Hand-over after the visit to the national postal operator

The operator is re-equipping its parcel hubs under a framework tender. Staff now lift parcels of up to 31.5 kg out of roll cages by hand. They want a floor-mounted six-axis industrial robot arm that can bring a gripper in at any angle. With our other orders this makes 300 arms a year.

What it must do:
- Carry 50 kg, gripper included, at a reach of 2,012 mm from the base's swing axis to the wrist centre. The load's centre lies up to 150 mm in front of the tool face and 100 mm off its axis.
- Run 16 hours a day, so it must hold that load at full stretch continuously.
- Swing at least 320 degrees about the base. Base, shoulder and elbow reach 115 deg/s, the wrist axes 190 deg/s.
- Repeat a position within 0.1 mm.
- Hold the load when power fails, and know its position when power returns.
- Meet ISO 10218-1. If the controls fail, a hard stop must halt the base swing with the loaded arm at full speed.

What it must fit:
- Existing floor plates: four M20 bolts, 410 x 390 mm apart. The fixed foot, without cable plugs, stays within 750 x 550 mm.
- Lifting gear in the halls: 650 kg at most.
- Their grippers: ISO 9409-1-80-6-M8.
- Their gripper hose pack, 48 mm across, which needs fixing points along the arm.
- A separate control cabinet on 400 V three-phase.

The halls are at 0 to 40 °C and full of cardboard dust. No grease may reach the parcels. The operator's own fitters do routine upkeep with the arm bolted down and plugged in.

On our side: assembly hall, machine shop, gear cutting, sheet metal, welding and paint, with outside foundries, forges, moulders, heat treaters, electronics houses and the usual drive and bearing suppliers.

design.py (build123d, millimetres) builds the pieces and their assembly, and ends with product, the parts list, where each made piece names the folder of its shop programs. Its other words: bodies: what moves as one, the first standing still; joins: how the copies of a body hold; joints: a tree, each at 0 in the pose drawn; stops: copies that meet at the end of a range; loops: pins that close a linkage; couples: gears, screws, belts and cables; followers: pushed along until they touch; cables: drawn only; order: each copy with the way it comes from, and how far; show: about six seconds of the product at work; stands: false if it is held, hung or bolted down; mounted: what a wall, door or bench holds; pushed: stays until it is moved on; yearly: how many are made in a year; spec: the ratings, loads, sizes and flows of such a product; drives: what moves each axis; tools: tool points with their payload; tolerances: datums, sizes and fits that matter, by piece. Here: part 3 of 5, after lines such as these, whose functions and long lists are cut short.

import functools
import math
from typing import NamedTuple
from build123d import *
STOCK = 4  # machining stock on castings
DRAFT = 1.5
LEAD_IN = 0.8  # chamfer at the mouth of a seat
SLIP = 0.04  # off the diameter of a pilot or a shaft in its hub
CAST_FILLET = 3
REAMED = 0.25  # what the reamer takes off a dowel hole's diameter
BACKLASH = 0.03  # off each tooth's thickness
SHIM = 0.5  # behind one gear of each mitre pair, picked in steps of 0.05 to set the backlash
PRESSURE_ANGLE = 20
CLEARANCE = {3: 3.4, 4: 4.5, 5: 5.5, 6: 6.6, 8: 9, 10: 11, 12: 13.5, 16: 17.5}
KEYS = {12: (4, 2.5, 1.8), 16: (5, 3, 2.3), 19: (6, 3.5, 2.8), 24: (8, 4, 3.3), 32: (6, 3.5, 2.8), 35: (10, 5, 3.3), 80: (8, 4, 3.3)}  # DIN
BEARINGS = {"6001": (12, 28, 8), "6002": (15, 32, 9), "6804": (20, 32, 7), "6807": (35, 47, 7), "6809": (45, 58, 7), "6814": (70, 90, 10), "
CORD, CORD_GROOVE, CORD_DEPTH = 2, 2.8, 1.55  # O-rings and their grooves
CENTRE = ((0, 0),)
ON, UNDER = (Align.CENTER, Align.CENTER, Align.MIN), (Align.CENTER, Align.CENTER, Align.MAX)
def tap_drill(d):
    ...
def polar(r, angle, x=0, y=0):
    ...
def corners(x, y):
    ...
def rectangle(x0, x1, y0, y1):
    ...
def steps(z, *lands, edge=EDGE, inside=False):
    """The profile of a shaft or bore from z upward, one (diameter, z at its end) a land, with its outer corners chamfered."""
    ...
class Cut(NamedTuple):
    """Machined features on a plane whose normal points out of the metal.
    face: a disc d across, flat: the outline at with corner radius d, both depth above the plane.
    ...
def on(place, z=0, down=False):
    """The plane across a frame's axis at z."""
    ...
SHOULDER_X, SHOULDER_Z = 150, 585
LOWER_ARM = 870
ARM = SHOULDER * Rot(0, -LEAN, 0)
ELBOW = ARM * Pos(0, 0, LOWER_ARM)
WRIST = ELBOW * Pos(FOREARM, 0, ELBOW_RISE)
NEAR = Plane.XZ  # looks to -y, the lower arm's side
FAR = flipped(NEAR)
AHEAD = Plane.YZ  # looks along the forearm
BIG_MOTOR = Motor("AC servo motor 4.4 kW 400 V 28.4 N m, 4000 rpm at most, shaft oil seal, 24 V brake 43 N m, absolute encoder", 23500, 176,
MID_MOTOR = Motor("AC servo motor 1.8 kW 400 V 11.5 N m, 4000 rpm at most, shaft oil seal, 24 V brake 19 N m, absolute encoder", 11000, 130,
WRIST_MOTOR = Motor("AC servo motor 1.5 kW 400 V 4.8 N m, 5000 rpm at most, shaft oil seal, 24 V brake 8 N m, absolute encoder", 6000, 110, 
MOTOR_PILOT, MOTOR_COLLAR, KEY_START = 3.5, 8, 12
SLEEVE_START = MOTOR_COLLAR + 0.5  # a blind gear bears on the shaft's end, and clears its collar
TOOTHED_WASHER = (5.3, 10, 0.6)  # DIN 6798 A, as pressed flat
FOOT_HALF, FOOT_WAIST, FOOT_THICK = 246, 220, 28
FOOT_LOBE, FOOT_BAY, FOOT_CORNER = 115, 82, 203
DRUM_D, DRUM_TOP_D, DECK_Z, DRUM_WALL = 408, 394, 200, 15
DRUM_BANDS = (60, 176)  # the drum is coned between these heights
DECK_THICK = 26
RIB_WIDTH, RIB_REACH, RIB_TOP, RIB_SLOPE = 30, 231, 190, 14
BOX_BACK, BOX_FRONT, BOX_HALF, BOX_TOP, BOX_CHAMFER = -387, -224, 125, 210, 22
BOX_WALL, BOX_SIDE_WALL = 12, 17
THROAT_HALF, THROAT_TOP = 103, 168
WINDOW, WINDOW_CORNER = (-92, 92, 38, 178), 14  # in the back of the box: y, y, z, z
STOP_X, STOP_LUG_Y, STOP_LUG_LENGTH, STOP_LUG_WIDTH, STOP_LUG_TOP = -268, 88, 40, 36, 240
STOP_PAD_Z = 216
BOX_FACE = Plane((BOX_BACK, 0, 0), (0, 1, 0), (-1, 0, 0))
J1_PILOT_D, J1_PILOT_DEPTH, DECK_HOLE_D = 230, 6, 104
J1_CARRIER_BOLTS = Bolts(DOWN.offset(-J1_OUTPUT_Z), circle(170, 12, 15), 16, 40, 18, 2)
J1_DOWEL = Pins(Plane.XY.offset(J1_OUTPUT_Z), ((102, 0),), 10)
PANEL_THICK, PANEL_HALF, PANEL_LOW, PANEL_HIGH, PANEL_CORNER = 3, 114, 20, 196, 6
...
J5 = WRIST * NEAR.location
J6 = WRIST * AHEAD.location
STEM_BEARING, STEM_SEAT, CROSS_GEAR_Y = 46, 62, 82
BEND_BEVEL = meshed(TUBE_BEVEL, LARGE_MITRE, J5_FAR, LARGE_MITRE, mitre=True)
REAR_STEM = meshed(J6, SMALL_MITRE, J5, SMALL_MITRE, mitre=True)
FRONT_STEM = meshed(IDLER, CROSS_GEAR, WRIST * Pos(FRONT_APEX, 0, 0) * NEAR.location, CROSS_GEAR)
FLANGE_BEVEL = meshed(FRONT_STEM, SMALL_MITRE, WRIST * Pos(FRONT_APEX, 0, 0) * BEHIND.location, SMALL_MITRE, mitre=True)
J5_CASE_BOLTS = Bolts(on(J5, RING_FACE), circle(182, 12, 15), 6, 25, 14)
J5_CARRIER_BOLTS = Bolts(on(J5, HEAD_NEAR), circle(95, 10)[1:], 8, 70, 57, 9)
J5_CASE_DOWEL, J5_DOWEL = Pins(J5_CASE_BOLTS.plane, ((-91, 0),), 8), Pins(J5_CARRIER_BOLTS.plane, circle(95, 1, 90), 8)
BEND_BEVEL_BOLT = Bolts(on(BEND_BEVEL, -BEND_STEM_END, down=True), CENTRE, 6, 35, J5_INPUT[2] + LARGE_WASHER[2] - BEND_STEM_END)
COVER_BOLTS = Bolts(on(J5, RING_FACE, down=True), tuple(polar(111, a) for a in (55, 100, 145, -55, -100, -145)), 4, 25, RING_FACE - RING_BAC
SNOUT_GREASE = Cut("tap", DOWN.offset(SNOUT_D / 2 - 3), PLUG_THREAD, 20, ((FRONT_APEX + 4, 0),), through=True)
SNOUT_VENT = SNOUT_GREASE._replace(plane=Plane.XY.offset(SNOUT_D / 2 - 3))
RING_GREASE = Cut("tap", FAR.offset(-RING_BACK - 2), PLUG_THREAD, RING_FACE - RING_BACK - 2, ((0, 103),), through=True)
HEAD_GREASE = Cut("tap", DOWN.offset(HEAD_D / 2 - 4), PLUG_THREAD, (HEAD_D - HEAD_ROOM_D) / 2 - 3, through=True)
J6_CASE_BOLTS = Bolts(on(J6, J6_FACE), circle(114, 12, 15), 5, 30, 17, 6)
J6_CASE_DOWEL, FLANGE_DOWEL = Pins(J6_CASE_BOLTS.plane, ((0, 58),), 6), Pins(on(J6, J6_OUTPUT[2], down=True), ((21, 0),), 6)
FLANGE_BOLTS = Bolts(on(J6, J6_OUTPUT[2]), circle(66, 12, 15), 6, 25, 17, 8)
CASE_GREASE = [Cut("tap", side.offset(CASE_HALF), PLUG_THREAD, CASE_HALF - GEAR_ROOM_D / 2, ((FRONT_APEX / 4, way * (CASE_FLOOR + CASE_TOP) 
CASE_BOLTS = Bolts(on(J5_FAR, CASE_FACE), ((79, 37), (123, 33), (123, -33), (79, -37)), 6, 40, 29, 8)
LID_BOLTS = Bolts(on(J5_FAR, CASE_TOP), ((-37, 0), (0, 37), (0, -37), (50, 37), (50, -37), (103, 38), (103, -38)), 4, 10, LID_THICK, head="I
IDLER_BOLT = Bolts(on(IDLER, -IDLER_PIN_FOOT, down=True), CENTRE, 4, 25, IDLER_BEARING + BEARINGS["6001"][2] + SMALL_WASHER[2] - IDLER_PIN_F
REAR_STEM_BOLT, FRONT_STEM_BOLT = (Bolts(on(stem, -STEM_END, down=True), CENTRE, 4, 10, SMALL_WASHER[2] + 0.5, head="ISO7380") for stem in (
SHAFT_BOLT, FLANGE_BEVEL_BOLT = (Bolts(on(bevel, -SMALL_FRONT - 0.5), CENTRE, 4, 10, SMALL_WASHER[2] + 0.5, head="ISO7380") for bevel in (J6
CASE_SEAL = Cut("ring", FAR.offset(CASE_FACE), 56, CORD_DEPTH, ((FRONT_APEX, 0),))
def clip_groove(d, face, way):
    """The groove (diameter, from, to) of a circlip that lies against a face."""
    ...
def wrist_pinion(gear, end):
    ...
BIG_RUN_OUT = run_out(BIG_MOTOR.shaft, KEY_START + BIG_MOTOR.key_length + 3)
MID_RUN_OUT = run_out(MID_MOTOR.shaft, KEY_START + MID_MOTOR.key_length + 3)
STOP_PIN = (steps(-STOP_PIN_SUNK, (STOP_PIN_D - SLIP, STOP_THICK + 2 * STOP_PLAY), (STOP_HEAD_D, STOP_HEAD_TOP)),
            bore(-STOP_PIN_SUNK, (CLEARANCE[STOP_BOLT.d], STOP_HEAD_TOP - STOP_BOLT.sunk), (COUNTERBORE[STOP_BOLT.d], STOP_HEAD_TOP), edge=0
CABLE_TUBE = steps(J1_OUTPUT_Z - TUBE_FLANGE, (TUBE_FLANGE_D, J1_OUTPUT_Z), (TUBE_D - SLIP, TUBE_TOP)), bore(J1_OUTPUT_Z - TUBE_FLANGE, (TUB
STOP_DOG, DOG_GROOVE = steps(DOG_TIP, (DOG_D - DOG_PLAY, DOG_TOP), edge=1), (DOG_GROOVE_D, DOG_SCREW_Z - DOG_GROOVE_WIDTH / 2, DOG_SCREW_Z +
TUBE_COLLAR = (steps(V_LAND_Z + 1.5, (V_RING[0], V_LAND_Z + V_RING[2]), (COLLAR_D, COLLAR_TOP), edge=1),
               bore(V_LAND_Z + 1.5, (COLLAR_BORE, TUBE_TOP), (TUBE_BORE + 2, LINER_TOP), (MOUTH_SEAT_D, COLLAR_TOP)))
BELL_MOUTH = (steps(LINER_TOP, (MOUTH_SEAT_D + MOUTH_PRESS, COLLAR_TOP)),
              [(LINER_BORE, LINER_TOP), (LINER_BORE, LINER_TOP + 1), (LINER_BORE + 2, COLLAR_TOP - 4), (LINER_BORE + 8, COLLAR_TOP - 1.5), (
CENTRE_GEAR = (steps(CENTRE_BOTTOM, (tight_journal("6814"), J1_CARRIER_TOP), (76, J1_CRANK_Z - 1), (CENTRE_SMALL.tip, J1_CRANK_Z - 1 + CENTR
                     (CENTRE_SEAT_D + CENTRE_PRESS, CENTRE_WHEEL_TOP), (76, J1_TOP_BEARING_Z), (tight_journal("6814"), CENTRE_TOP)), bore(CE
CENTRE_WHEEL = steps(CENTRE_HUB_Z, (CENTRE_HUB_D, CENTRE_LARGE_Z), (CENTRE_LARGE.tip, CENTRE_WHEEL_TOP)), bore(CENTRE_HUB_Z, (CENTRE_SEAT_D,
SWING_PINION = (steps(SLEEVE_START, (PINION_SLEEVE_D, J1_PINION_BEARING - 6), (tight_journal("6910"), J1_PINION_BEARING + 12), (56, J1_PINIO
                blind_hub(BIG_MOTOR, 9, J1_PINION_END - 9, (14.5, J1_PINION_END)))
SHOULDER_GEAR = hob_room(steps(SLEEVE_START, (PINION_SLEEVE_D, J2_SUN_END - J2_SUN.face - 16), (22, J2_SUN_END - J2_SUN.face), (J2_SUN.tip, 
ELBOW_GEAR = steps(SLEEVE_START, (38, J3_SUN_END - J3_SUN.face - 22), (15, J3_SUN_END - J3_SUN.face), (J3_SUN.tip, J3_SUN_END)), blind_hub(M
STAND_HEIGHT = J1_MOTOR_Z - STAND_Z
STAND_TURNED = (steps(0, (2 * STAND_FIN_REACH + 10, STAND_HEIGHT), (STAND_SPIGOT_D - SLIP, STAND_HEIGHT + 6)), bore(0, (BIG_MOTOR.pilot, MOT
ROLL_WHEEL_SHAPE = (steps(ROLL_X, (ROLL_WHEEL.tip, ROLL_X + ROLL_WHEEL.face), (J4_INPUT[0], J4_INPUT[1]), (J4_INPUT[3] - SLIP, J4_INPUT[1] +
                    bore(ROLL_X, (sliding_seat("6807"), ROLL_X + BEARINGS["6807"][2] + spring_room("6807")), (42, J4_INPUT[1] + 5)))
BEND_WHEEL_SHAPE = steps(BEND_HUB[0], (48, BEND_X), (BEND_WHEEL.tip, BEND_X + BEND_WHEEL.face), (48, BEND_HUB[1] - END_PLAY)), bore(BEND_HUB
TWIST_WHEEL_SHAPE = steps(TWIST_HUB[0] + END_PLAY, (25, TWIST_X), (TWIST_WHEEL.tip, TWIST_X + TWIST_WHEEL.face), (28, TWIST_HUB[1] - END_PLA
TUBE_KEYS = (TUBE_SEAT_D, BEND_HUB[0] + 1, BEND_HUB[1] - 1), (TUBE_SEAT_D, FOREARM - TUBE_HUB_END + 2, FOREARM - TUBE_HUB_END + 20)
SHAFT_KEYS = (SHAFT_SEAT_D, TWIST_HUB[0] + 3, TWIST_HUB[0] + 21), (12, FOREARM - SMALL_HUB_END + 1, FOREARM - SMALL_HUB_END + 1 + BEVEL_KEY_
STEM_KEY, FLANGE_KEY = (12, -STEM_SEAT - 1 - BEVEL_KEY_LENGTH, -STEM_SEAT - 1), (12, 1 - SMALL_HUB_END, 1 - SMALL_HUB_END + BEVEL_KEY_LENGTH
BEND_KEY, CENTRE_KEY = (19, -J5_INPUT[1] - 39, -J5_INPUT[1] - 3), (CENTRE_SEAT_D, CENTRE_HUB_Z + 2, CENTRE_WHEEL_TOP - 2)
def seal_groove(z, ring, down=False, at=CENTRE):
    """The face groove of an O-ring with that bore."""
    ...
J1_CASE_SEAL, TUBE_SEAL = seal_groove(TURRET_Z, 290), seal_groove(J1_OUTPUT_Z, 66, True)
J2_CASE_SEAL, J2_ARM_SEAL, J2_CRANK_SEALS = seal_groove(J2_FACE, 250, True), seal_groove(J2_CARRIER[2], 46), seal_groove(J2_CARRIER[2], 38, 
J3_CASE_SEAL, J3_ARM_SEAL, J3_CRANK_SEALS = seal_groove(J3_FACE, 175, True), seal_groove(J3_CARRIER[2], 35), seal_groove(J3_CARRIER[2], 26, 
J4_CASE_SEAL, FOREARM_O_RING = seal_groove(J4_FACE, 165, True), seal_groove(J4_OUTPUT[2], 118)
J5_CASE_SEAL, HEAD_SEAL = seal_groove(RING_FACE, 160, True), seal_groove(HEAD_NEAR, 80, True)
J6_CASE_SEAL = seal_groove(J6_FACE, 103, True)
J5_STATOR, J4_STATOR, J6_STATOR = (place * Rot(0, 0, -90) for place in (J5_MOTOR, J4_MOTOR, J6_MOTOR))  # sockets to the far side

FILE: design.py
MAIN_STATORS, WRIST_STATORS = (J1_MOTOR, J2_MOTOR), (J4_STATOR, J5_STATOR, J6_STATOR)
MAIN_ROTORS, WRIST_ROTORS = (J1_ROTOR, J2_ROTOR), (J4_ROTOR, J5_ROTOR, J6_ROTOR)
MOTORS = (*((BIG_MOTOR, place) for place in MAIN_STATORS), (MID_MOTOR, J3_MOTOR), *((WRIST_MOTOR, place) for place in WRIST_STATORS))
POWER_PLUGS, ENCODER_PLUGS = ([place * motor.socket(side) * Rot(0, 0, 180 * (motor is not WRIST_MOTOR)) for motor, place in MOTORS] for side in (1, -1))
STEMS = (REAR_STEM, FRONT_STEM)
STEM_BEARINGS = [stem * Pos(0, 0, -STEM_SEAT) for stem in STEMS]
CENTRE_BEARINGS = [Pos(0, 0, z) for z in (CENTRE_BOTTOM, J1_TOP_BEARING_Z)]
# name: the dowels, and the piece that they are pressed into
DOWELS = {"Dowel": [(J1_DOWEL, "Base"), (J2_DOWEL, "Lower arm"), (J3_DOWEL, "Lower arm"), (J1_CASE_DOWEL, "Turret"), (J2_CASE_DOWEL, "Turret")],
          "Small dowel": [(J3_CASE_DOWEL, "Elbow housing"), (J4_CASE_DOWEL, "Elbow housing"), (J4_DOWEL, "Forearm"), (J5_DOWEL, "Forearm"), (J5_CASE_DOWEL, "Wrist body")],
          "Wrist dowel": [(J6_CASE_DOWEL, "Wrist body"), (FLANGE_DOWEL, "Tool flange")]}
DOWEL_PLACES = {name: [place for pins, _ in sets for place in pins.places()] for name, sets in DOWELS.items()}
# name: the bearing, and where the spring lies against it
SPRINGS = {"Centre spring": ("6814", Pos(0, 0, CENTRE_TOP)), "Tube spring": ("6807", J4 * Pos(0, 0, ROLL_X + BEARINGS["6807"][2])), "Shaft spring": ("6002", J4 * Pos(0, 0, SHAFT_BEARING_X + BEARINGS["6002"][2]))}
STEM_SHIM, BEND_SHIM = (15.1, 21, SHIM), (19, 26, SHIM)  # DIN 988
GREASE_PLUGS = [frame * place for frame, cuts in ((Location(), (J1_GREASE, J1_DRAIN, J2_GREASE)), (ARM, ARM_GREASE), (ELBOW, (J3_GREASE, J4_GREASE)), (WRIST, (SNOUT_GREASE, SNOUT_VENT, RING_GREASE, *CASE_GREASE, HEAD_GREASE)))
                for cut in cuts for place in cut.places()]
PLUG_COLLAR, PLUG_LENGTH = (14, 3), 8
CONNECTORS = [PANEL.location * Pos(*at, PANEL_THICK) * Rot(0, 0, 90) for at in CONNECTOR_AT]
CONNECTOR_FLANGE, CONNECTOR_BODY, CONNECTOR_INSERT = (10, CONNECTOR_WIDTH, 4), (-10, CONNECTOR_WIDTH, 29), (-25, 33, 16)  # length beyond that between the screws, width, height
TIE_MOUNT = (30, 22, 12)
BUTTON_HEAD = {4: (7.6, 2.2), 5: (9.5, 2.75), 6: (10.5, 3.3)}  # ISO 7380

SCREWS = {
    "Plate screw": [PANEL_BOLTS, HATCH_BOLTS], "Connector screw": [CONNECTOR_BOLTS], "Board screw": [BOARD_BOLTS], "Earth screw": [EARTH_BOLT], "Stop screw": [STOP_BOLT], "Dog screw": [DOG_SCREW],
    "Earth bar screw": [EARTH_BAR_BOLTS], "Gland screw": GLAND_BOLTS, "Bonding screw": [ARM_BOND_BOLT], "Plate bonding screw": [PANEL_BOND_BOLT],
    "J1 carrier screw": [J1_CARRIER_BOLTS], "J1 case screw": [J1_CASE_BOLTS], "Tube screw": [TUBE_BOLTS], "J1 motor screw": [J1_MOTOR_BOLTS], "J1 pinion screw": [J1_END_BOLT],
    "Bracket screw": [BRACKET_BOLTS], "Bracket clamp screw": [TURRET_CLAMP_BOLT, J1_CLAMP_BOLT, OUTRIGGER_CLAMP_BOLT], "Clamp screw": [BASE_CLAMP_BOLT, ELBOW_CLAMP_BOLT, J2_CLAMP_BOLT],
    "J2 case screw": [J2_CASE_BOLTS], "J2 arm screw": [J2_ARM_BOLTS], "J2 motor screw": [J2_MOTOR_BOLTS], "J2 pinion screw": [J2_END_BOLT],
    "Arm plate screw": [UPPER_PLATE_BOLTS, LOWER_PLATE_BOLTS], "Tie screw": [UPPER_TIE_BOLT, LOWER_TIE_BOLT],
    "J3 case screw": [J3_CASE_BOLTS], "J3 arm screw": [J3_ARM_BOLTS], "J3 motor screw": [J3_MOTOR_BOLTS], "J3 pinion screw": [J3_END_BOLT],
    "Wrist motor screw": [J4_MOTOR_BOLTS, J5_MOTOR_BOLTS], "J6 motor screw": [J6_MOTOR_BOLTS], "J4 pinion screw": [J4_END_BOLT], "J5 pinion screw": [J5_END_BOLT], "J6 pinion screw": [J6_END_BOLT],
    "J4 case screw": [J4_CASE_BOLTS], "Forearm screw": [J4_OUTPUT_BOLTS], "Roll wheel screw": [ROLL_WHEEL_BOLTS],
    "Guard screw": [GUARD_BOLTS], "Post screw": [POST_BOLTS], "Shelf screw": [SHELF_BOLTS], "Near hood screw": [HOOD_NEAR_BOLTS], "Far hood screw": [HOOD_FAR_BOLTS],
    "J5 case screw": [J5_CASE_BOLTS], "J5 carrier screw": [J5_CARRIER_BOLTS], "Bend bevel screw": [BEND_BEVEL_BOLT], "Cover screw": [COVER_BOLTS],
    "Gear case screw": [CASE_BOLTS], "Lid screw": [LID_BOLTS], "Idler screw": [IDLER_BOLT], "Bevel screw": [SHAFT_BOLT, REAR_STEM_BOLT, FRONT_STEM_BOLT, FLANGE_BEVEL_BOLT],
    "J6 case screw": [J6_CASE_BOLTS], "Flange screw": [FLANGE_BOLTS]}
CLINCH_NUTS = {"Connector nut": CONNECTOR_BOLTS.nuts(PANEL_THICK), "Tie nut": UPPER_TIE_BOLT.nuts(PLATE_THICK) + LOWER_TIE_BOLT.nuts(PLATE_THICK),
               "Hood nut": HOOD_NEAR_BOLTS.nuts(HOOD_THICK) + HOOD_FAR_BOLTS.nuts(HOOD_THICK)}
SPACERS = [bolts.plane.location * Pos(*at) for bolts in SCREWS["Plate screw"] for at in bolts.at]
EARTH_POINTS = [bolts.plane.location * Pos(*at) for bolts in (ARM_BOND_BOLT, PANEL_BOND_BOLT, EARTH_BAR_BOLTS) for at in bolts.at]
EARTH_TERMINALS = [place * Pos(0, 0, TOOTHED_WASHER[2]) * Rot(0, 0, turned) for place, turned in zip(EARTH_POINTS, (-90, 180))]
LARGE_WASHERS = [bolt.places()[0] * Pos(0, 0, -LARGE_WASHER[2]) for bolt in (J4_END_BOLT, J5_END_BOLT, J6_END_BOLT, BEND_BEVEL_BOLT)]
SMALL_WASHERS = [bolt.places()[0] * Pos(0, 0, -SMALL_WASHER[2]) for bolt in (*SCREWS["Bevel screw"], IDLER_BOLT)]
# name: the frame of the part that has the groove, and the groove
O_RINGS = {
    "Tube O-ring": [(Location(), TUBE_SEAL)], "J1 O-ring": [(Location(), J1_CASE_SEAL)], "J2 case O-ring": [(J2, J2_CASE_SEAL)], "J2 arm O-ring": [(J2_ARM, J2_ARM_SEAL)],
    "J2 crank O-ring": [(J2_ARM, J2_CRANK_SEALS)], "J3 crank O-ring": [(J3, J3_CRANK_SEALS)],
    "J3 case O-ring": [(J3, J3_CASE_SEAL)], "J3 arm O-ring": [(J3, J3_ARM_SEAL)], "J4 O-ring": [(J4, J4_CASE_SEAL)], "Forearm O-ring": [(J4, FOREARM_O_RING)],
    "J5 O-ring": [(J5, J5_CASE_SEAL)], "Head O-ring": [(J5, HEAD_SEAL)], "J6 O-ring": [(J6, J6_CASE_SEAL)],
    "Stand O-ring": [(Location(), STAND_SEAL)], "Adapter O-ring": [(J6_MOTOR, ADAPTER_SEAL)], "Gear case O-ring": [(WRIST, CASE_SEAL)],
    **{name: [(place, seal_groove(0, motor.o_ring)) for other, place in MOTORS if other is motor] for name, motor in (("Main motor O-ring", BIG_MOTOR), ("Elbow motor O-ring", MID_MOTOR), ("Wrist motor O-ring", WRIST_MOTOR))}}
# name: the shaft's frame, and the seat
PARALLEL_KEYS = {
    "Main motor key": [(place, BIG_MOTOR.key) for place in MAIN_ROTORS], "Elbow motor key": [(J3, MID_MOTOR.key)], "Wrist motor key": [(place, WRIST_MOTOR.key) for place in WRIST_ROTORS],
    "Tube key": [(J4, key) for key in TUBE_KEYS], "Shaft key": [(J4, SHAFT_KEYS[0])], "Bend key": [(BEND_BEVEL, BEND_KEY)], "Centre key": [(Location(), CENTRE_KEY)],
    "Bevel key": [(J4, SHAFT_KEYS[1]), (REAR_STEM, STEM_KEY), (FRONT_STEM, STEM_KEY), (FLANGE_BEVEL, FLANGE_KEY)]}


# ---------------------------------------------------------------- features that many pieces share

def outline(points, plane=Plane.XY, r=0):
    """A closed sketch through the points, its corners rounded by r."""
    with BuildSketch(plane) as sketch:
        Polygon(*points, align=None)
        if r:
            fillet(sketch.vertices(), r)
    return sketch.sketch


def discs(d, plane=Plane.XY, at=CENTRE):
    with BuildSketch(plane) as sketch:
        with Locations(*at):
            Circle(d / 2)
    return sketch.sketch


def hull(rounds, plane=Plane.XY):
    """The outline of a belt round circles (x, y, radius), listed anticlockwise."""
    normals = []
    for (x0, y0, r0), (x1, y1, r1) in zip(rounds, rounds[1:] + rounds[:1]):
        normals.append(math.degrees(math.atan2(y1 - y0, x1 - x0) - math.acos((r0 - r1) / math.hypot(x1 - x0, y1 - y0))))
    with BuildSketch(plane) as sketch:
        with BuildLine():
            for k, (x, y, r) in enumerate(rounds):
                u, v, s = rounds[(k + 1) % len(rounds)]
                CenterArc((x, y), r, normals[k - 1], (normals[k] - normals[k - 1]) % 360)
                Line(polar(r, normals[k], x, y), polar(s, normals[k], u, v))
        make_face()
    return sketch.sketch


def prism(sketch, plane, height, taper=0, mode=Mode.ADD):
    """Extrudes a sketch that lies on the plane."""
    return extrude(sketch, abs(height), dir=plane.z_dir * math.copysign(1, height), taper=taper, mode=mode)


def block(x0, x1, y0, y1, z0, z1, r=0, taper=0, plane=Plane.XY, mode=Mode.ADD):
    """A rectangle at z0, extruded to z1."""
    return prism(outline(rectangle(x0, x1, y0, y1), plane.offset(z0), r), plane, z1 - z0, taper, mode)


def turn(profile, plane=Plane.XY, r=0, mode=Mode.ADD):
    """Revolves (diameter, z) points about the plane's normal; r rounds the corners that lie off the axis."""
    with BuildSketch(Plane(plane.origin, plane.x_dir, -plane.y_dir)) as sketch:
        Polygon(*[(d / 2, z) for d, z in profile], align=None)
        if r:
            fillet([v for v in sketch.vertices() if v.X > 0.01], r)
    return revolve(sketch.sketch, Axis(plane.origin, plane.z_dir), mode=mode)


def sleeve(outside, inside=None, plane=Plane.XY, mode=Mode.ADD):
    """A turned body between two profiles, both listed with rising z."""
    return turn(outside + (inside or [(0, outside[0][1]), (0, outside[-1][1])])[::-1], plane, mode=mode)


def cutter(cut):
    """The room that one feature of a cut leaves, about the origin."""
    r = cut.d
    with BuildPart() as room:
        if cut.kind == "face":
            Cylinder(r / 2, cut.depth + 1, align=ON)
        elif cut.kind == "ring":
            turn(rectangle(r + CORD - CORD_GROOVE, r + CORD + CORD_GROOVE, -cut.depth, 0))
        elif cut.kind == "seat":
            sleeve([(r, -cut.depth), (r, -LEAD_IN), (r + 2 * LEAD_IN, 0)])
        elif cut.kind in ("blind", "reamed"):
            turn([(0, -cut.depth - 0.3 * r), (r, -cut.depth), (r, 0), (0, 0)])
        elif cut.kind == "dowel" and not cut.through:
            drill = r - REAMED
            turn([(0, -cut.drilled - 0.3 * drill), *steps(-cut.drilled, (drill, -cut.depth), (r, 0), edge=0), (0, 0)])
        elif cut.kind == "tap" and not cut.through:
            sleeve(steps(-cut.drilled, (tap_drill(r), -cut.depth), (r, 0), edge=0))
        else:
            Cylinder(r / 2, cut.depth, align=UNDER)
    return room.part


def machine(*cuts):
    """Takes faces, seats and holes off the piece that is being built."""
    rooms = []
    for cut in cuts:
        if cut.kind == "flat":
            rooms.append(prism(outline(cut.at, cut.plane, cut.d), cut.plane, cut.depth + 1, mode=Mode.PRIVATE))
        else:
            room = cutter(cut)
            rooms += [place * room for place in cut.places()]
    if rooms:
        add(rooms, mode=Mode.SUBTRACT)


def blend(part, picks, r):
    """Fillets the edges that picks(edge) chooses."""
    fillet([e for e in part.edges() if picks(e)], r)


def blend_inside(part, picks=lambda edge: True):
    """Fillets those inside corners of a casting that picks(edge) chooses."""
    solid, sides, hollow = part.solids()[0], {}, []
    for face in solid.faces():
        for edge in face.edges():
            sides.setdefault(edge, []).append(face)
    for edge, faces in sides.items():
        if len(faces) == 2 and picks(edge):
            a, b = (face.normal_at(edge @ 0.5) for face in faces)
            if a.dot(b) < 0.95 and solid.is_inside(edge @ 0.5 + (a - b).normalized() * 0.2):
                hollow.append(edge)
    fillet(hollow, CAST_FILLET)


def level(edge, z):
    box = edge.bounding_box()
    return abs(box.min.Z - z) < 0.01 and abs(box.max.Z - z) < 0.01


def groove(d, start, end, inside=False):
    """Cuts a groove into the turned piece that is being built."""
    other = 0 if inside else 4 * d
    turn([(d, start), (other, start), (other, end), (d, end)], mode=Mode.SUBTRACT)


def keyway(shaft, start, end):
    width, _, depth = KEYS[shaft]
    block(0, shaft / 2 + depth, -width / 2, width / 2, start, end, mode=Mode.SUBTRACT)


def key_floor(shaft, start, end):
    return Plane((shaft / 2 - KEYS[shaft][1], 0, (start + end) / 2), (0, 0, 1), (1, 0, 0))


def key_seat(shaft, start, end):
    width, depth, _ = KEYS[shaft]
    floor = key_floor(shaft, start, end)
    with BuildSketch(floor) as seat:
        SlotOverall(end - start, width)
    prism(seat.sketch, floor, depth + 1, mode=Mode.SUBTRACT)


def gap_half(gear, teeth, r):
    """Half the angle of an involute tooth gap at radius r."""
    pitch, angle = gear.module * teeth / 2, math.radians(PRESSURE_ANGLE)
    roll = math.acos(min(pitch * math.cos(angle) / r, 1))
    return (math.pi * gear.module / 4 + BACKLASH / 2) / pitch - math.tan(angle) + angle + math.tan(roll) - roll


def gap(gear, teeth, plane, size=1, rounded=True):
    """The sketch of one tooth gap, with the pitch point at the plane's origin."""
    pitch = gear.module * teeth / 2
    root, top = pitch - 1.25 * gear.module, pitch + 1.08 * gear.module
    start = max(root + 0.45 * gear.module, pitch * math.cos(math.radians(PRESSURE_ANGLE)))
    point = lambda r, way: ((r * math.cos(gap_half(gear, teeth, r)) - pitch) * size, way * r * math.sin(gap_half(gear, teeth, r)) * size)
    with BuildSketch(plane) as sketch:
        with BuildLine():
            for way in (1, -1):
                ThreePointArc(*(point(start + (top - start) * share, way) for share in (0.04, 0.5, 1)))
            low = start + 0.04 * (top - start)
            Polyline(point(low, 1), point(root, 1), point(root, -1), point(low, -1))
            Line(point(top, 1), (point(top, 1)[0] + gear.module * size, 0))
            Line(point(top, -1), (point(top, 1)[0] + gear.module * size, 0))
        make_face()
        if rounded:
            fillet(sketch.vertices().sort_by(Axis.X)[:2], (0.3 + 2.4 / teeth) * gear.module)
    return sketch.sketch


def spur_teeth(gear, start, rounded=True):
    """Cuts the gaps of a spur gear that has a tooth on +X."""
    plane = Plane((gear.radius, 0, start))
    with BuildPart(mode=Mode.PRIVATE) as one:
        prism(gap(gear, gear.teeth, plane, rounded=rounded), plane, gear.face)
    with PolarLocations(0, gear.teeth, 180 / gear.teeth):
        add(one.part, mode=Mode.SUBTRACT)


def back_cone(gear, size=1):
    """The plane that touches a mitre gear's back cone at the pitch point on +X."""
    return Plane((gear.radius * size, 0, -gear.radius * size), (1, 0, 1), (-1, 0, 1))


def mitre_teeth(gear):
    """Cuts the gaps of a straight mitre gear: each is the back cone's, shrinking toward the apex."""
    with BuildPart(mode=Mode.PRIVATE) as one:
        loft([gap(gear, gear.teeth * math.sqrt(2), back_cone(gear, size), size, rounded=False) for size in (0.55, 1.1)], ruled=True)
    with PolarLocations(0, gear.teeth, 180 / gear.teeth):
        add(one.part, mode=Mode.SUBTRACT)


def hinge_of(wall, edge):
    """The frame of a wall's edge, in which the next wall is drawn, and the edge's length."""
    a, b = Vector(wall.points[edge]), Vector(wall.points[(edge + 1) % len(wall.points)])
    return Plane(b, a - b, (0, 0, 1)).location, (a - b).length


def free_corners(wall, bent):
    """The corners of a wall that lie at no bend, and are rounded."""
    fixed = {k % len(wall.points) for edge, *_ in wall.bends for k in (edge, edge + 1)}
    return [p for k, p in enumerate(wall.points) if k not in fixed and not (bent and abs(p[1]) < 10.5 and (p[1] == 0 or len(wall.points) > 4))]


def wall_sketch(wall, plane, bent):
    with BuildSketch(plane) as sketch:
        Polygon(*wall.points, align=None)
        free = [Vector(p) for p in free_corners(wall, bent)]
        if free:
            fillet([v for v in sketch.vertices() if any((Vector(v) - p).length < 0.01 for p in free)], 3)
        for x, y, d in wall.holes:
            with Locations((x, y)):
                Circle(d / 2, mode=Mode.SUBTRACT)
    return sketch.sketch


def fold(sheet, wall=None, place=None):
    """Builds a sheet piece wall by wall and bend by bend."""
    plane = Plane(place) if place else sheet.plane
    prism(wall_sketch(wall or sheet.wall, plane, bool(wall)), plane, sheet.thick)
    for edge, angle, following in (wall or sheet.wall).bends:
        hinge, length = hinge_of(wall or sheet.wall, edge)
        hinge, centre = plane.location * hinge, sheet.thick + sheet.radius if angle > 0 else -sheet.radius
        axis = Plane(hinge * Pos(0, 0, centre))
        revolve(outline(rectangle(0, length, 0, sheet.thick), Plane(hinge * NEAR.location)), Axis(axis.origin, axis.x_dir * math.copysign(1, angle)), abs(angle))
        fold(sheet, following, hinge * Pos(0, 0, centre) * Rot(angle, 0, 0) * Pos(0, 0, -centre))


# ---------------------------------------------------------------- base

def window(opening, plane, start, end, mode=Mode.ADD):
    """An opening of the box (across, across, z, z), on the plane of its cover."""
    left, right, low, high = opening
    block(left, right, -high, -low, start, end, WINDOW_CORNER, plane=plane, mode=mode)


def base_skin():
    """The base as its pattern forms it, with stock on sole and deck."""
    quarter = [(FOOT_WAIST, FOOT_BAY), (FOOT_HALF, FOOT_LOBE), (FOOT_HALF, FOOT_CORNER), (FOOT_CORNER, FOOT_HALF), (FOOT_LOBE, FOOT_HALF), (FOOT_BAY, FOOT_WAIST)]
    foot = [p for sx, sy in corners(1, 1) for p in [(x * sx, y * sy) for x, y in quarter][::sx * sy]]
    back, cut = BOX_BACK - 6, BOX_FRONT - BOX_CHAMFER
    box = [(back, -BOX_HALF - 3), (cut, -BOX_HALF - 3), (BOX_FRONT, BOX_CHAMFER - BOX_HALF - 3), (BOX_FRONT, BOX_HALF + 3 - BOX_CHAMFER), (cut, BOX_HALF + 3), (back, BOX_HALF + 3)]
    sole = Plane.XY.offset(-STOCK)
    with BuildPart() as ribs:
        for angle in (45, 135):
            block(-RIB_REACH, RIB_REACH, -RIB_WIDTH / 2 - 2, RIB_WIDTH / 2 + 2, FOOT_THICK - 2, RIB_TOP, 15, 1.8, Plane.XY.rotated((0, 0, angle)))
        sleeve([(2 * RIB_REACH + 4, 0), (2 * RIB_REACH + 2, RIB_TOP - RIB_SLOPE - 4), (DRUM_TOP_D + 14, RIB_TOP - 1)], mode=Mode.INTERSECT)
    with BuildPart() as skin:
        prism(outline(foot, sole, 14), sole, FOOT_THICK + STOCK, DRAFT)
        sleeve([(DRUM_D + 2.5, -STOCK), (DRUM_D, DRUM_BANDS[0]), (DRUM_TOP_D + 1.1, DRUM_BANDS[1]), (DRUM_TOP_D, DECK_Z + STOCK)])
        blend(skin, lambda e: level(e, FOOT_THICK) and e.geom_type == GeomType.CIRCLE and e.radius > 100, 6)
        add(ribs.part)
        prism(outline(box, sole, 8), sole, BOX_TOP + STOCK, 1.1)
        block(BOX_FRONT - 30, -150, -THROAT_HALF - 1, THROAT_HALF + 1, -STOCK, THROAT_TOP, taper=DRAFT)
        block(BOX_FRONT - 30, -150, -BOX_HALF, BOX_HALF, -STOCK, FOOT_THICK, taper=DRAFT)
        for y in (-STOP_LUG_Y, STOP_LUG_Y):
            block(STOP_X - STOP_LUG_LENGTH / 2, STOP_X + STOP_LUG_LENGTH / 2, y - STOP_LUG_WIDTH / 2, y + STOP_LUG_WIDTH / 2, BOX_TOP, STOP_LUG_TOP, 4, DRAFT)
        block(STOP_PIVOT_X - 30, -243, -30, 30, BOX_TOP, STOP_PAD_Z + STOCK, 8, DRAFT)
        split(bisect_by=BOX_FACE, keep=Keep.BOTTOM)
        blend_inside(skin)
        block(STOP_X - STOP_LUG_LENGTH / 2 + 6, STOP_X + STOP_LUG_LENGTH / 2 - 6, -STOP_FACE_Y, STOP_FACE_Y, BOX_TOP, STOP_PAD_Z + STOCK, taper=DRAFT)
        block(-HATCH_HALF, HATCH_HALF, -PANEL_HIGH, -PANEL_LOW, 0, -BOX_WALL, PANEL_CORNER, plane=HATCH_FACE)
    return skin.part


def base_room():
    """The core: the drum's room, the box's, the way between them, and the openings."""
    with BuildPart() as room:
        inner = DRUM_D - 2 * DRUM_WALL
        turn([(0, -STOCK - 40), (inner + 2, -STOCK - 40), (DRUM_TOP_D - 2 * DRUM_WALL, DECK_Z - DECK_THICK), (DECK_HOLE_D + 3, DECK_Z - DECK_THICK), (DECK_HOLE_D, DECK_Z + STOCK + 30), (0, DECK_Z + STOCK + 30)], r=8)
        with BuildPart(mode=Mode.ADD) as box:
            back, roof, half = BOX_BACK + 20, BOX_TOP - BOX_WALL, BOX_HALF - BOX_SIDE_WALL
            side = ((back, BOX_WALL), (BOX_ROOM_FRONT, BOX_WALL), (BOX_ROOM_FRONT, STOP_ROOF_Z), (STOP_ROOF_BACK, STOP_ROOF_Z), (STOP_ROOF_BACK - 24, roof), (back, roof))
            prism(outline(side, NEAR.offset(-half)), NEAR, 2 * half)
            fillet(box.edges(), 12)
        block(-THROAT_HALF + BOX_WALL + 4, THROAT_HALF - BOX_WALL - 4, FOOT_THICK - 8, THROAT_TOP - BOX_WALL, BOX_FRONT - 40, -140, 14, plane=AHEAD)
        window(WINDOW, BOX_FACE, -40, 50)
        window(HATCH_WINDOW, HATCH_FACE, -40, 30)
        sleeve([(STOP_PIN_D + 20, STOP_BOSS_Z), (STOP_PIN_D + 44, BOX_TOP)], plane=Plane((STOP_PIVOT_X, 0, 0)), mode=Mode.SUBTRACT)
        sleeve([(HANGER_D, 0), (HANGER_D + 8, DECK_Z - HANGER_Z)], plane=Plane(BASE_CLAMP_BOLT.plane.origin), mode=Mode.SUBTRACT)
    return room.part


def make_base():
    skin, room = base_skin(), base_room()
    with BuildPart() as part:
        add(skin)
        add(room, mode=Mode.SUBTRACT)
        machine(*BASE_JIG, *BASE_CUTS.values(), BASE_GAUGE)
    return part.part


def panel_sketch(half, bolts, hole):
    """The outline and screw holes that a cover of the box and its gasket share."""
    with BuildSketch() as sketch:
        add(outline(rectangle(-half, half, -PANEL_HIGH, -PANEL_LOW), r=PANEL_CORNER))
        add(discs(hole, at=bolts.at), mode=Mode.SUBTRACT)
    return sketch.sketch


def gasket(half, bolts, opening):
    with BuildPart() as part:
        prism(panel_sketch(half, bolts, SPACER[1]), Plane.XY, GASKET_THICK)
        window(opening, Plane.XY, 0, GASKET_THICK, Mode.SUBTRACT)
    return part.part


def make_gasket():
    return gasket(PANEL_HALF, PANEL_BOLTS, WINDOW)


def make_hatch_gasket():
    return gasket(HATCH_HALF, HATCH_BOLTS, HATCH_WINDOW)


def make_connector_plate(drilled=True):
    with BuildPart() as part:
        prism(panel_sketch(PANEL_HALF, PANEL_BOLTS, CLEARANCE[6]), Plane.XY, PANEL_THICK)
        for (x, y), length in zip(CONNECTOR_AT, CONNECTOR_LENGTHS):
            half = (length + CONNECTOR_HOLE[0]) / 2
            block(x - CONNECTOR_HOLE[1] / 2, x + CONNECTOR_HOLE[1] / 2, y - half, y + half, 0, PANEL_THICK, 3, mode=Mode.SUBTRACT)
        if drilled:
            machine(*PANEL_JIG)
    return part.part


def make_battery_hatch(drilled=True):
    with BuildPart() as part:
        prism(panel_sketch(HATCH_HALF, HATCH_BOLTS, CLEARANCE[6]), Plane.XY, PANEL_THICK)
        if drilled:
            machine(HATCH_JIG)
    return part.part


def make_battery_board():
    with BuildPart() as part:
        block(-BOARD_SIZE[0] / 2, BOARD_SIZE[0] / 2, -BOARD_SIZE[1] / 2, BOARD_SIZE[1] / 2, 0, BOARD_THICK)
        machine(Cut("hole", Plane.XY.offset(BOARD_THICK), 3.2, BOARD_THICK, BOARD_HOLES, through=True), Cut("hole", Plane.XY.offset(BOARD_THICK), 2.6, BOARD_THICK, HOLDER_HOLES, through=True))
    return part.part


def make_swing_stop():
    with BuildPart() as part:
        prism(hull(STOP_OUTLINE), Plane.XY, STOP_THICK)
        prism(hull(STOP_NOSE), Plane.XY, STOP_NOSE_HIGH)
        machine(STOP_BORE)
    return part.part


def make_stop_pin():
    with BuildPart() as part:
        sleeve(*STOP_PIN)
    return part.part


# ---------------------------------------------------------------- axis 1 and the turret

def make_stop_dog():
    with BuildPart() as part:
        sleeve(STOP_DOG)
        groove(*DOG_GROOVE)
    return part.part


def make_cable_tube():
    with BuildPart() as part:
        sleeve(*CABLE_TUBE)
        machine(TUBE_BOLTS.clear())
    return part.part


def make_tube_collar():
    with BuildPart() as part:
        sleeve(*TUBE_COLLAR)
    return part.part


def make_bell_mouth():
    with BuildPart() as part:
        sleeve(*BELL_MOUTH)
    return part.part

def make_centre_gear():
    with BuildPart() as part:
        sleeve(*CENTRE_GEAR)
        key_seat(*CENTRE_KEY)
        spur_teeth(CENTRE_SMALL, J1_CRANK_Z - 1)
    return part.part


def make_centre_wheel():
    return keyed_gear(CENTRE_WHEEL, CENTRE_LARGE, CENTRE_LARGE_Z, CENTRE_SEAT_D)


def input_gear(shape, gear, motor, relief, clip=None):
    """A gear that is keyed over a motor's shaft and drawn on by an axial screw."""
    with BuildPart() as part:
        sleeve(*shape)
        groove(*relief, inside=True)
        keyway(motor.shaft, SLEEVE_START, relief[1])
        if clip:
            groove(*clip)
        spur_teeth(gear, shape[0][-1][1] - gear.face)
    return part.part


def make_swing_pinion():
    return input_gear(SWING_PINION, J1_PINION, BIG_MOTOR, BIG_RUN_OUT, clip_groove(50, J1_PINION_BEARING, -1))


def make_shoulder_gear():
    return input_gear(SHOULDER_GEAR, J2_SUN, BIG_MOTOR, BIG_RUN_OUT)


def make_elbow_gear():
    return input_gear(ELBOW_GEAR, J3_SUN, MID_MOTOR, MID_RUN_OUT)


def fins(plane, height, grow=0):
    """Two crossed bars that carry the four screws of the axis 1 motor."""
    for angle in (45, 135):
        half, turned = STAND_FIN / 2 + grow, Plane(plane.location * Rot(0, 0, angle))
        block(-STAND_FIN_REACH - grow, STAND_FIN_REACH + grow, -half, half, 0, height, half - 2, DRAFT, turned)


def stand_skin():
    with BuildPart() as skin:
        sleeve([(STAND_TOP_D + 1, -STOCK), (STAND_TOP_D, 14), (STAND_BOSS_D + 2, 32), (STAND_BOSS_D, STAND_HEIGHT + STOCK), (STAND_SPIGOT_D + 8, STAND_HEIGHT + STOCK), (STAND_SPIGOT_D + 7, STAND_HEIGHT + 6 + STOCK)],
               [(STAND_BORE - 4, -STOCK), (STAND_BORE - 10, STAND_HEIGHT + 6 + STOCK)])
        fins(Plane.XY.offset(-STOCK), STAND_HEIGHT + 2 * STOCK)
        sleeve([(STAND_BORE - 4, -STOCK), (STAND_BORE - 10, STAND_HEIGHT + 6 + STOCK)], mode=Mode.SUBTRACT)
        blend_inside(skin, lambda e: not level(e, STAND_HEIGHT + STOCK))
    return skin.part


def make_motor_stand():
    skin = stand_skin()
    with BuildPart() as part:
        add(skin)
        sleeve(*STAND_TURNED, mode=Mode.INTERSECT)
        machine(J1_MOTOR_BOLTS.clear(J1_MOTOR))
    return part.part


def turret_table():
    """Disc, pads, ears, dome and the motor's boss, drafted upward from the disc's underside."""
    under = Plane.XY.offset(DISC_Z)
    with BuildPart() as hump:
        sleeve([(HUMP_D + 3, DISC_Z), (HUMP_D, PLATFORM_TOP - 4), (HUMP_D - 8, PLATFORM_TOP)])
        block(-HUMP_D, HUMP_EDGE, HUMP_EDGE, HUMP_D, DISC_Z, PLATFORM_TOP, taper=DRAFT, mode=Mode.INTERSECT)
    with BuildPart() as table:
        sleeve([(NECK_D + 4, TURRET_Z - STOCK), (NECK_D + 5, DISC_Z), (DISC_D, DISC_Z), (DISC_D - 2, DISC_TOP - 3), (DISC_D - 8, DISC_TOP), (CONE_D, DISC_TOP),
                (DOME_D + 22, PLATFORM_TOP), (DOME_D + 2, PLATFORM_TOP + 6), (DOME_D - 2, DOME_TOP - 3), (DOME_D - 8, DOME_TOP)])
        add(hump.part)
        block(-PAD_OFFSET, PAD_OFFSET, -PAD_RIB, PAD_RIB, 0, PLATFORM_TOP - DISC_Z, taper=DRAFT, plane=under)
        for x in (-PAD_OFFSET, PAD_OFFSET):
            for way in (1, -1):
                block(x - PAD_WIDTH / 2, x + PAD_WIDTH / 2, *sorted((way * (PAD_REACH + STOCK), way * 100)), 0, PLATFORM_TOP - DISC_Z, 3, 1.1, under)
        for angle in (EAR_ANGLE, -EAR_ANGLE):
            block(150, EAR_REACH, -EAR_WIDTH / 2, EAR_WIDTH / 2, 0, EAR_TOP - DISC_Z, 14, DRAFT, Plane(under.location * Rot(0, 0, angle)))
        block(*BRACKET_BOSS, DISC_TOP, DOME_TOP, 14, DRAFT)
        add(motor_boss())
        blend_inside(table, lambda e: e.length > 100)
        sleeve([(V_LAND_D + 0.4, DOME_TOP - 1), (V_LAND_D, V_LAND_Z + STOCK / 2)])
    return table.part


def motor_boss():
    foot = Plane(Pos(*J1_MOTOR_AT, DISC_Z) * Rot(0, 0, J1_MOTOR_TURN))
    with BuildPart() as boss:
        sleeve([(STAND_BOSS_D + 8, 0), (STAND_BOSS_D + 2, STAND_Z + STOCK - DISC_Z)], plane=foot)
        fins(foot, STAND_Z + STOCK - DISC_Z, 3)
    return boss.part


def turret_shoulder():
    """Column, shoulder housing and lug, with the room for the axis 2 reducer."""
    axis, (x0, x1, top, near, far) = on(J2), LUG
    sections = [outline(rectangle(back, front, 1 - HOUSING_FACE, far), Plane.XY.offset(z), 7) for z, back, front, far in COLUMN]
    with BuildPart() as cheek:
        prism(outline(CHEEK, AHEAD.offset(CHEEK_BACK), 6), AHEAD, CHEEK_D / 2 - CHEEK_BACK)
        sleeve([(CHEEK_D, DISC_Z), (CHEEK_D, SHOULDER_Z)], mode=Mode.INTERSECT)
    with BuildPart() as shoulder:
        loft(sections, ruled=True)
        prism(outline(BUTTRESS, NEAR.offset(BUTTRESS_SIDES[0]), 4), NEAR, BUTTRESS_SIDES[1] - BUTTRESS_SIDES[0])
        add(cheek.part)
        sleeve([(HANGER_D + 2, -J2_MOTOR_FACE - J2_CLAMP_Y - 4), (HANGER_D, 0)], plane=J2_CLAMP_BOLT.plane)
        sleeve([(HOUSING_D - 14, J2_MOTOR_FACE), (HOUSING_D, J2_MOTOR_FACE + 7), (HOUSING_D, HOUSING_FACE - 3), (HOUSING_D - 6, HOUSING_FACE), (J2_BOSS_D + 4, HOUSING_FACE), (J2_BOSS_D, HOUSING_FACE + 2), (J2_BOSS_D, J2_FACE + STOCK)], plane=axis)
        block(-93, 93, -93, 93, 0, -STOCK, 12, plane=on(J2_MOTOR))
        prism(outline(((x0, SHOULDER_Z + 140), (x1, SHOULDER_Z + 120), (x1, top - 12), (x1 - 12, top), (x0, top)), NEAR.offset(far), 3), NEAR, near - far)
        sleeve([(92, 0), (92, J2_MOTOR_FACE + J2_WALL), (J2_ROOM_D - 12, J2_MOTOR_FACE + J2_WALL), (J2_ROOM_D, J2_MOTOR_FACE + J2_WALL + 6), (J2_ROOM_D + 2, J2_FACE + STOCK)], plane=axis, mode=Mode.SUBTRACT)
        block(74, CHEEK_BACK + 8, -410, -332, -64, 80, 14, plane=FAR, mode=Mode.SUBTRACT)  # lightening pocket
        blend_inside(shoulder, lambda e: e.length > 75 and -HOUSING_FACE - 1 < e.center().Y < -J2_MOTOR_FACE - 1 and e.center().Z > 400)
    return shoulder.part


def turret_room():
    """The core of the axis 1 gear room."""
    roof, floor = DOME_TOP - DOME_WALL, TURRET_Z - STOCK
    with BuildPart() as hanging:
        add(motor_boss())
        block(*BRACKET_BOSS, PLATFORM_TOP, DOME_TOP, 10)
        split(bisect_by=Plane.XY.offset(J1_TOP_BEARING_Z + 2))
    with BuildPart() as room:
        turn([(0, floor - 30), (J1_SPIGOT_D - 14, floor - 30), (J1_SPIGOT_D - 12, DISC_TOP + 4), (DOME_D - 2 * DOME_WALL, PLATFORM_TOP - 8), (DOME_D - 2 * DOME_WALL - 4, roof - 5), (DOME_D - 2 * DOME_WALL - 14, roof),
              (136, roof), (128, roof - 4), (124, J1_TOP_BEARING_Z), (70, J1_TOP_BEARING_Z), (68, DOME_TOP + 25), (0, DOME_TOP + 25)])
        add(hanging.part, mode=Mode.SUBTRACT)
        sleeve([(PINION_CORE_D, CENTRE_LARGE_Z - 2), (PINION_CORE_D, STAND_Z + STOCK + 20)], plane=Plane((*J1_MOTOR_AT, 0)))
    return room.part


def turret_casting():
    table, shoulder, room = turret_table(), turret_shoulder(), turret_room()
    with BuildPart() as casting:
        add(table)
        add(shoulder)
        add(room, mode=Mode.SUBTRACT)
    return casting.part


def dog_slot(half):
    """The outline of one step of the slot into which the dog bends."""
    with BuildSketch(Plane.XY.offset(TURRET_Z)) as slot:
        SlotArc(Edge.make_circle(DOG_X, start_angle=-half, end_angle=half), DOG_SLOT)
    return slot.sketch


def make_turret():
    casting = turret_casting()
    with BuildPart() as part:
        add(casting)
        for half, roof in DOG_STEPS:
            prism(dog_slot(half), Plane.XY, roof - TURRET_Z, mode=Mode.SUBTRACT)
        machine(*TURRET_JIG, *TURRET_PADS[0], *TURRET_PADS[1], *TURRET_CUTS.values(), *TURRET_GAUGES)
    return part.part


def sheet_piece(sheet, *taps):
    with BuildPart() as part:
        fold(sheet)
        machine(*taps)
    return part.part


def make_outrigger():
    return sheet_piece(OUTRIGGER, OUTRIGGER_CLAMP_BOLT.tapped(through=BRACKET_THICK))


def make_harness_bracket():
    return sheet_piece(HARNESS_BRACKET, *(bolt.tapped(through=BRACKET_THICK) for bolt in (TURRET_CLAMP_BOLT, J1_CLAMP_BOLT)))


# ---------------------------------------------------------------- lower arm

def beam_section(z, face, waist, flank, near, far, wall=0):
    """Across the lower arm: a chamfered box whose face and back rise to the parting by the draft."""
    slope, cut = math.tan(math.radians(1.1)), 0.45 * wall
    half = [(face - cut, -near + wall + face * slope), (waist - wall, -near + ARM_CHAMFER + cut), (flank - wall, -far - ARM_BACK_CHAMFER - cut), (flank - ARM_BACK_CHAMFER - cut, -far - wall - flank * slope)]
    with BuildSketch(Plane.XY.offset(z)) as section:
        Polygon((0, -near + wall), *half, (0, -far - wall), *[(-x, y) for x, y in half[::-1]], align=None)
        fillet([v for v in section.vertices() if abs(v.X) > 1], 6 if wall else 10)
    return section.sketch


def spindle(start, end, r):
    """A body that swells from a point at each end to the radius r."""
    way = Vector(end) - Vector(start)
    with BuildPart() as body:
        with BuildSketch(NEAR):
            with BuildLine():
                ThreePointArc((0, 0), (r, way.length / 2), (0, way.length))
                Line((0, 0), (0, way.length))
            make_face()
        revolve(axis=Axis.Z)
    return Plane(start, z_dir=way).location * body.part


def scoops(grow=0):
    return [spindle(*((way * x, y, z) for x, y, z in SCOOP[:2]), SCOOP[2] + grow) for way in (1, -1)]


def arm_skin():
    """The lower arm before its cores and machining."""
    (z0, out0), (z1, out1) = SLOPE
    side, top = Plane((0, 0, 0), (0, 1, 0), (1, 0, 0)), NEAR.shift_origin((0, 0, LOWER_ARM))
    with BuildPart() as beam:
        loft([beam_section(*row) for row in BEAM])
        for way in (1, -1):
            prism(outline(((-out0 - 10, z0 - 10), (-out1 + 1, z1), (-out1 + 1, LOWER_ARM), (-out0 - 10, LOWER_ARM)), side), side, 130 * way, -1.1, Mode.SUBTRACT)
        add(scoops(), mode=Mode.SUBTRACT)
    with BuildPart() as skin:
        add(beam.part)
        sleeve([(HUB_D - 4, HUB_BACK), (HUB_D, HUB_BACK + 2), (HUB_D, HUB_SHOULDER - 5), (HUB_D - 10, HUB_SHOULDER + 2), (RIM_D + 14, HUB_SHOULDER + 16), (RIM_D, RIM_TOP - 3), (RIM_D - 6, RIM_TOP)], plane=NEAR)
        sleeve([(TOP_HUB_D - 3, TOP_HUB_BACK), (TOP_HUB_D, TOP_HUB_BACK + 2), (TOP_HUB_D, TOP_FACE - 26), (TOP_FLAT_D + 10, TOP_FACE - 3), (TOP_FLAT_D, TOP_FACE)], plane=top)
        prism(discs(RIM_BOSS_D, NEAR.offset(HUB_SHOULDER), RIM_BOSSES), NEAR, RIM_TOP + RIM_BOSS_RISE - HUB_SHOULDER)
        for low, high in ARM_LUGS:
            block(-ARM_LUG_SIDES[1] - 1, -ARM_LUG_SIDES[0] + 1, low - 1, high + 1, -80, ARM_LUG_REACH, 4, DRAFT, side)
        for reach, low, high, far, near in ARM_BLOCKS:
            block(-near, -far, low, high, 0, reach, 6, 1.1, side)
    return skin.part


def arm_rooms():
    """The cores: the beam's room with its windows, the dish, the skirt over each reducer, and the notch for the upper screws."""
    top = NEAR.shift_origin((0, 0, LOWER_ARM))
    with BuildPart() as hollow:
        loft([beam_section(*row, ARM_WALL) for row in BEAM])
        block(-200, 200, -400, 0, BEAM[1][0] + 2, HOLLOW_TO, mode=Mode.INTERSECT)
        sleeve(steps(0, (2 * HOLLOW_FROM + 20, J2_CARRIER[2] + ARM_WALL), (RIM_D + 6, 300), edge=0), plane=NEAR, mode=Mode.SUBTRACT)
        prism(discs(ARM_WINDOW_D, NEAR.offset(100), [(x, z) for x, z, _ in ARM_WINDOWS]), NEAR, 115)
        sleeve([(HANGER_D + 4, -ARM_WALL), (HANGER_D, 0)], plane=ARM_BOND_BOLT.seen_from(ARM), mode=Mode.SUBTRACT)
        add(scoops(SCOOP_BACKING), mode=Mode.SUBTRACT)
    with BuildPart() as dish:
        sleeve([(DISH_D - 8, DISH_FLOOR), (DISH_D, DISH_FLOOR + 3), (DISH_D + 12, RIM_TOP), (DISH_D + 14, 290)], plane=NEAR)
        prism(discs(RIM_BOSS_D, NEAR.offset(DISH_FLOOR), RIM_BOSSES), NEAR, RIM_TOP + RIM_BOSS_RISE - DISH_FLOOR, mode=Mode.SUBTRACT)
    with BuildPart() as lower:
        sleeve([(J2_CASE[1][0] + 10, 105), (J2_CASE[1][0] + 8, 156), (J2_CASE[2][0] + 10, J2_CARRIER[2] - 6)], plane=NEAR)
    with BuildPart() as upper:
        sleeve([(J3_CASE[1][0] + 12, 80), (J3_CASE[1][0] + 10, 135), (J3_CASE[2][0] + 10, J3_CARRIER[2] - 6)], plane=top)
    with BuildPart() as notch:
        block(-NOTCH_HALF, NOTCH_HALF, NOTCH_Z, LOWER_ARM + 20, TOP_FACE, 300, 24, plane=NEAR)
    return hollow.part, dish.part, lower.part, upper.part, notch.part


def make_lower_arm():
    skin, rooms = arm_skin(), arm_rooms()
    with BuildPart() as part:
        add(skin)
        add(rooms, mode=Mode.SUBTRACT)
        machine(ARM_TOOLING, *ARM_GREASE, *ARM_TAPS, *ARM_CUTS.values(), *ARM_GAUGES)
    return part.part


def make_upper_plate():
    return sheet_piece(UPPER_PLATE, UPPER_TIE_BOLT.clinched(PLATE_THICK, ARM))


def make_lower_plate():
    return sheet_piece(LOWER_PLATE, LOWER_TIE_BOLT.clinched(PLATE_THICK, ARM))


# ---------------------------------------------------------------- elbow

def elbow_skin():
    """The elbow housing, parted in the middle plane."""
    back = MOTOR_WALL_X - STOCK
    with BuildPart() as motor_block:
        prism(outline(MOTOR_BLOCK, J4_AXIS.offset(back), 10), J4_AXIS, MOTOR_BLOCK_END - back)
        for way in (1, -1):
            split(bisect_by=Plane((MOTOR_BLOCK_END - 0.5, 0, 0), z_dir=(*polar(1, way * DRAFT), 0)), keep=Keep.BOTTOM)
    with BuildPart() as skin:
        sleeve([(GEARBOX_D, back), (GEARBOX_D, GEARBOX_END), (GEARBOX_D - 12, GEARBOX_END + 10), (NOSE_D + 6, NOSE_START - 6), (NOSE_D, NOSE_START), (NOSE_D, J4_FACE + STOCK)], plane=J4_AXIS)
        add(motor_block.part)
        sleeve([(J3_HOUSING_D + 3, 0), (J3_HOUSING_D - 2, J3_FACE + STOCK)], plane=NEAR)
        block(-66, 66, -66, 66, 0, STOCK, 8, DRAFT, FAR)
        prism(outline(WEB, NEAR, 8), NEAR, WEB_SIDE, DRAFT)
        prism(outline(SHROUD, NEAR, 4), NEAR, -SHROUD_SIDE, 1.1)
        for way in (1, -1):
            prism(outline(EYE, NEAR, 8), NEAR, way * EYE_THICK / 2, 3)
        x0, x1, z0, z1 = GUARD_BOSS
        block(x0 - 3, x1 + 3, z0 - 3, z1 + 3, 20, GUARD_SIDE + STOCK, 10, 1.1, NEAR)
        sleeve([(GUARD_FOOT[2] + 2, 100), (GUARD_FOOT[2], GUARD_SIDE + STOCK)], plane=NEAR.shift_origin((GUARD_FOOT[0], 0, GUARD_FOOT[1])))
        prism(outline(WEB_POCKET, NEAR.offset(WEB_SIDE), 6), NEAR, -22, 3, Mode.SUBTRACT)
        prism(outline(SHROUD_POCKET, NEAR.offset(-SHROUD_SIDE), 9), NEAR, SHROUD_SIDE - 1, 2, Mode.SUBTRACT)
        blend_inside(skin, lambda e: e.length > 70 and e.center().X > MOTOR_WALL_X + 5 and abs(e.center().Y) > 2 and e.center().Z > 100)
        swell = BEND_BAY_D + 2 * BEND_BAY_WALL
        sleeve([(swell, BEND_X), (swell, BEND_BAY_END + 2), (BEND_BAY_D, BEND_BAY_END + 2 * BEND_BAY_WALL)], plane=Plane(J4_AXIS.location * Pos(*J5_MOTOR_AT)))
        prism(outline(WEB_LUG, NEAR, 2), NEAR, WEB_SIDE - 4, 1.1)
        x, end, d = NOSE_BOSS
        turn([(0, end), (d - 4, end + 0.5), (d, end + 3), (d + 2, end + d), (0, end + d)], Plane((x, 0, 0)))
    return skin.part


def elbow_rooms():
    """The cores of the wrist gearbox and of the axis 3 reducer's room."""
    inner = GEARBOX_D - 2 * GEARBOX_WALL - 12
    with BuildPart() as gearbox:
        turn([(0, MOTOR_WALL_END), (inner, MOTOR_WALL_END), (inner, GEARBOX_END - 6), (J4_CASE[0][0] - 8, NOSE_START), (J4_CASE[0][0] - 8, J4_FACE + 40), (0, J4_FACE + 40)], J4_AXIS, 6)
        prism(discs(GEAR_WAY_D, J4_AXIS.offset(MOTOR_WALL_X - 30), (J4_MOTOR_AT, J5_MOTOR_AT, J6_MOTOR_AT)), J4_AXIS, 30 + TWIST_X + 21 - MOTOR_WALL_X)
        prism(discs(BEND_BAY_D, J4_AXIS.offset(MOTOR_WALL_END), (J5_MOTOR_AT,)), J4_AXIS, BEND_BAY_END - MOTOR_WALL_END)
        block(*BOSS_BAY, 10, plane=NEAR)
        prism(discs(ROLL_PINION.tip + 7, J4_AXIS.offset(MOTOR_WALL_END), (J4_MOTOR_AT,)), J4_AXIS, ROLL_X + 28 - MOTOR_WALL_END)
    with BuildPart() as reducer:
        sleeve([(70, -30), (72, J3_WALL), (J3_ROOM_D - 2, J3_WALL), (J3_ROOM_D, J3_WALL + 4), (J3_ROOM_D + 2, J3_FACE + STOCK), (J3_ROOM_D - 1, J3_FACE + 40)], plane=NEAR)
        prism(hull(WEB_BAY, NEAR.offset(J3_WALL)), NEAR, WEB_SIDE - J3_WALL - 10)
    return gearbox.part, reducer.part


def make_elbow_housing():
    skin, rooms = elbow_skin(), elbow_rooms()
    with BuildPart() as part:
        add(skin)
        add(rooms, mode=Mode.SUBTRACT)
        machine(*ELBOW_JIG, *ELBOW_CUTS.values(), *ELBOW_GAUGES)
    return part.part


def make_motor_adapter():
    half = ADAPTER_SIZE / 2
    with BuildPart() as part:
        block(-half, half, -half, half, 0, ADAPTER_LENGTH, ADAPTER_CORNER)
        sleeve([(WRIST_MOTOR.pilot - SLIP, 1), (WRIST_MOTOR.pilot - SLIP, ADAPTER_LENGTH + MOTOR_PILOT)])
        machine(*ADAPTER_CUTS.values())
    return part.part


def keyed_gear(shape, gear, start, shaft):
    with BuildPart() as part:
        sleeve(*shape)
        keyway(shaft, shape[1][0][1], shape[1][-1][1])
        spur_teeth(gear, start)
    return part.part


def make_roll_pinion():
    return keyed_gear(wrist_pinion(ROLL_PINION, ROLL_PINION_END), ROLL_PINION, ROLL_PINION_END - ROLL_PINION.face, WRIST_MOTOR.shaft)


def make_bend_pinion():
    return keyed_gear(wrist_pinion(BEND_PINION, BEND_PINION_END), BEND_PINION, BEND_PINION_END - BEND_PINION.face, WRIST_MOTOR.shaft)


def make_twist_pinion():
    return keyed_gear(wrist_pinion(TWIST_PINION, TWIST_PINION_END), TWIST_PINION, TWIST_PINION_END - TWIST_PINION.face, WRIST_MOTOR.shaft)


def make_roll_wheel():
    with BuildPart() as part:
        sleeve(*ROLL_WHEEL_SHAPE)
        machine(*ROLL_WHEEL_BOLTS.holes(J4))
        spur_teeth(ROLL_WHEEL, ROLL_X)
    return part.part


def make_bend_wheel():
    return keyed_gear(BEND_WHEEL_SHAPE, BEND_WHEEL, BEND_X, TUBE_SEAT_D)


def make_twist_wheel():
    return keyed_gear(TWIST_WHEEL_SHAPE, TWIST_WHEEL, TWIST_X, SHAFT_SEAT_D)


def make_guard():
    return sheet_piece(GUARD)


def make_hood_post():
    return sheet_piece(POST, SHELF_BOLTS.tapped(ELBOW, through=POST_THICK))

def make_hood_shelf():
    return sheet_piece(SHELF, HOOD_NEAR_BOLTS.clear(ELBOW), HOOD_FAR_BOLTS.clear(ELBOW))


def make_hood():
    return sheet_piece(HOOD, HOOD_NEAR_BOLTS.clinched(HOOD_THICK, ELBOW), HOOD_FAR_BOLTS.clinched(HOOD_THICK, ELBOW))
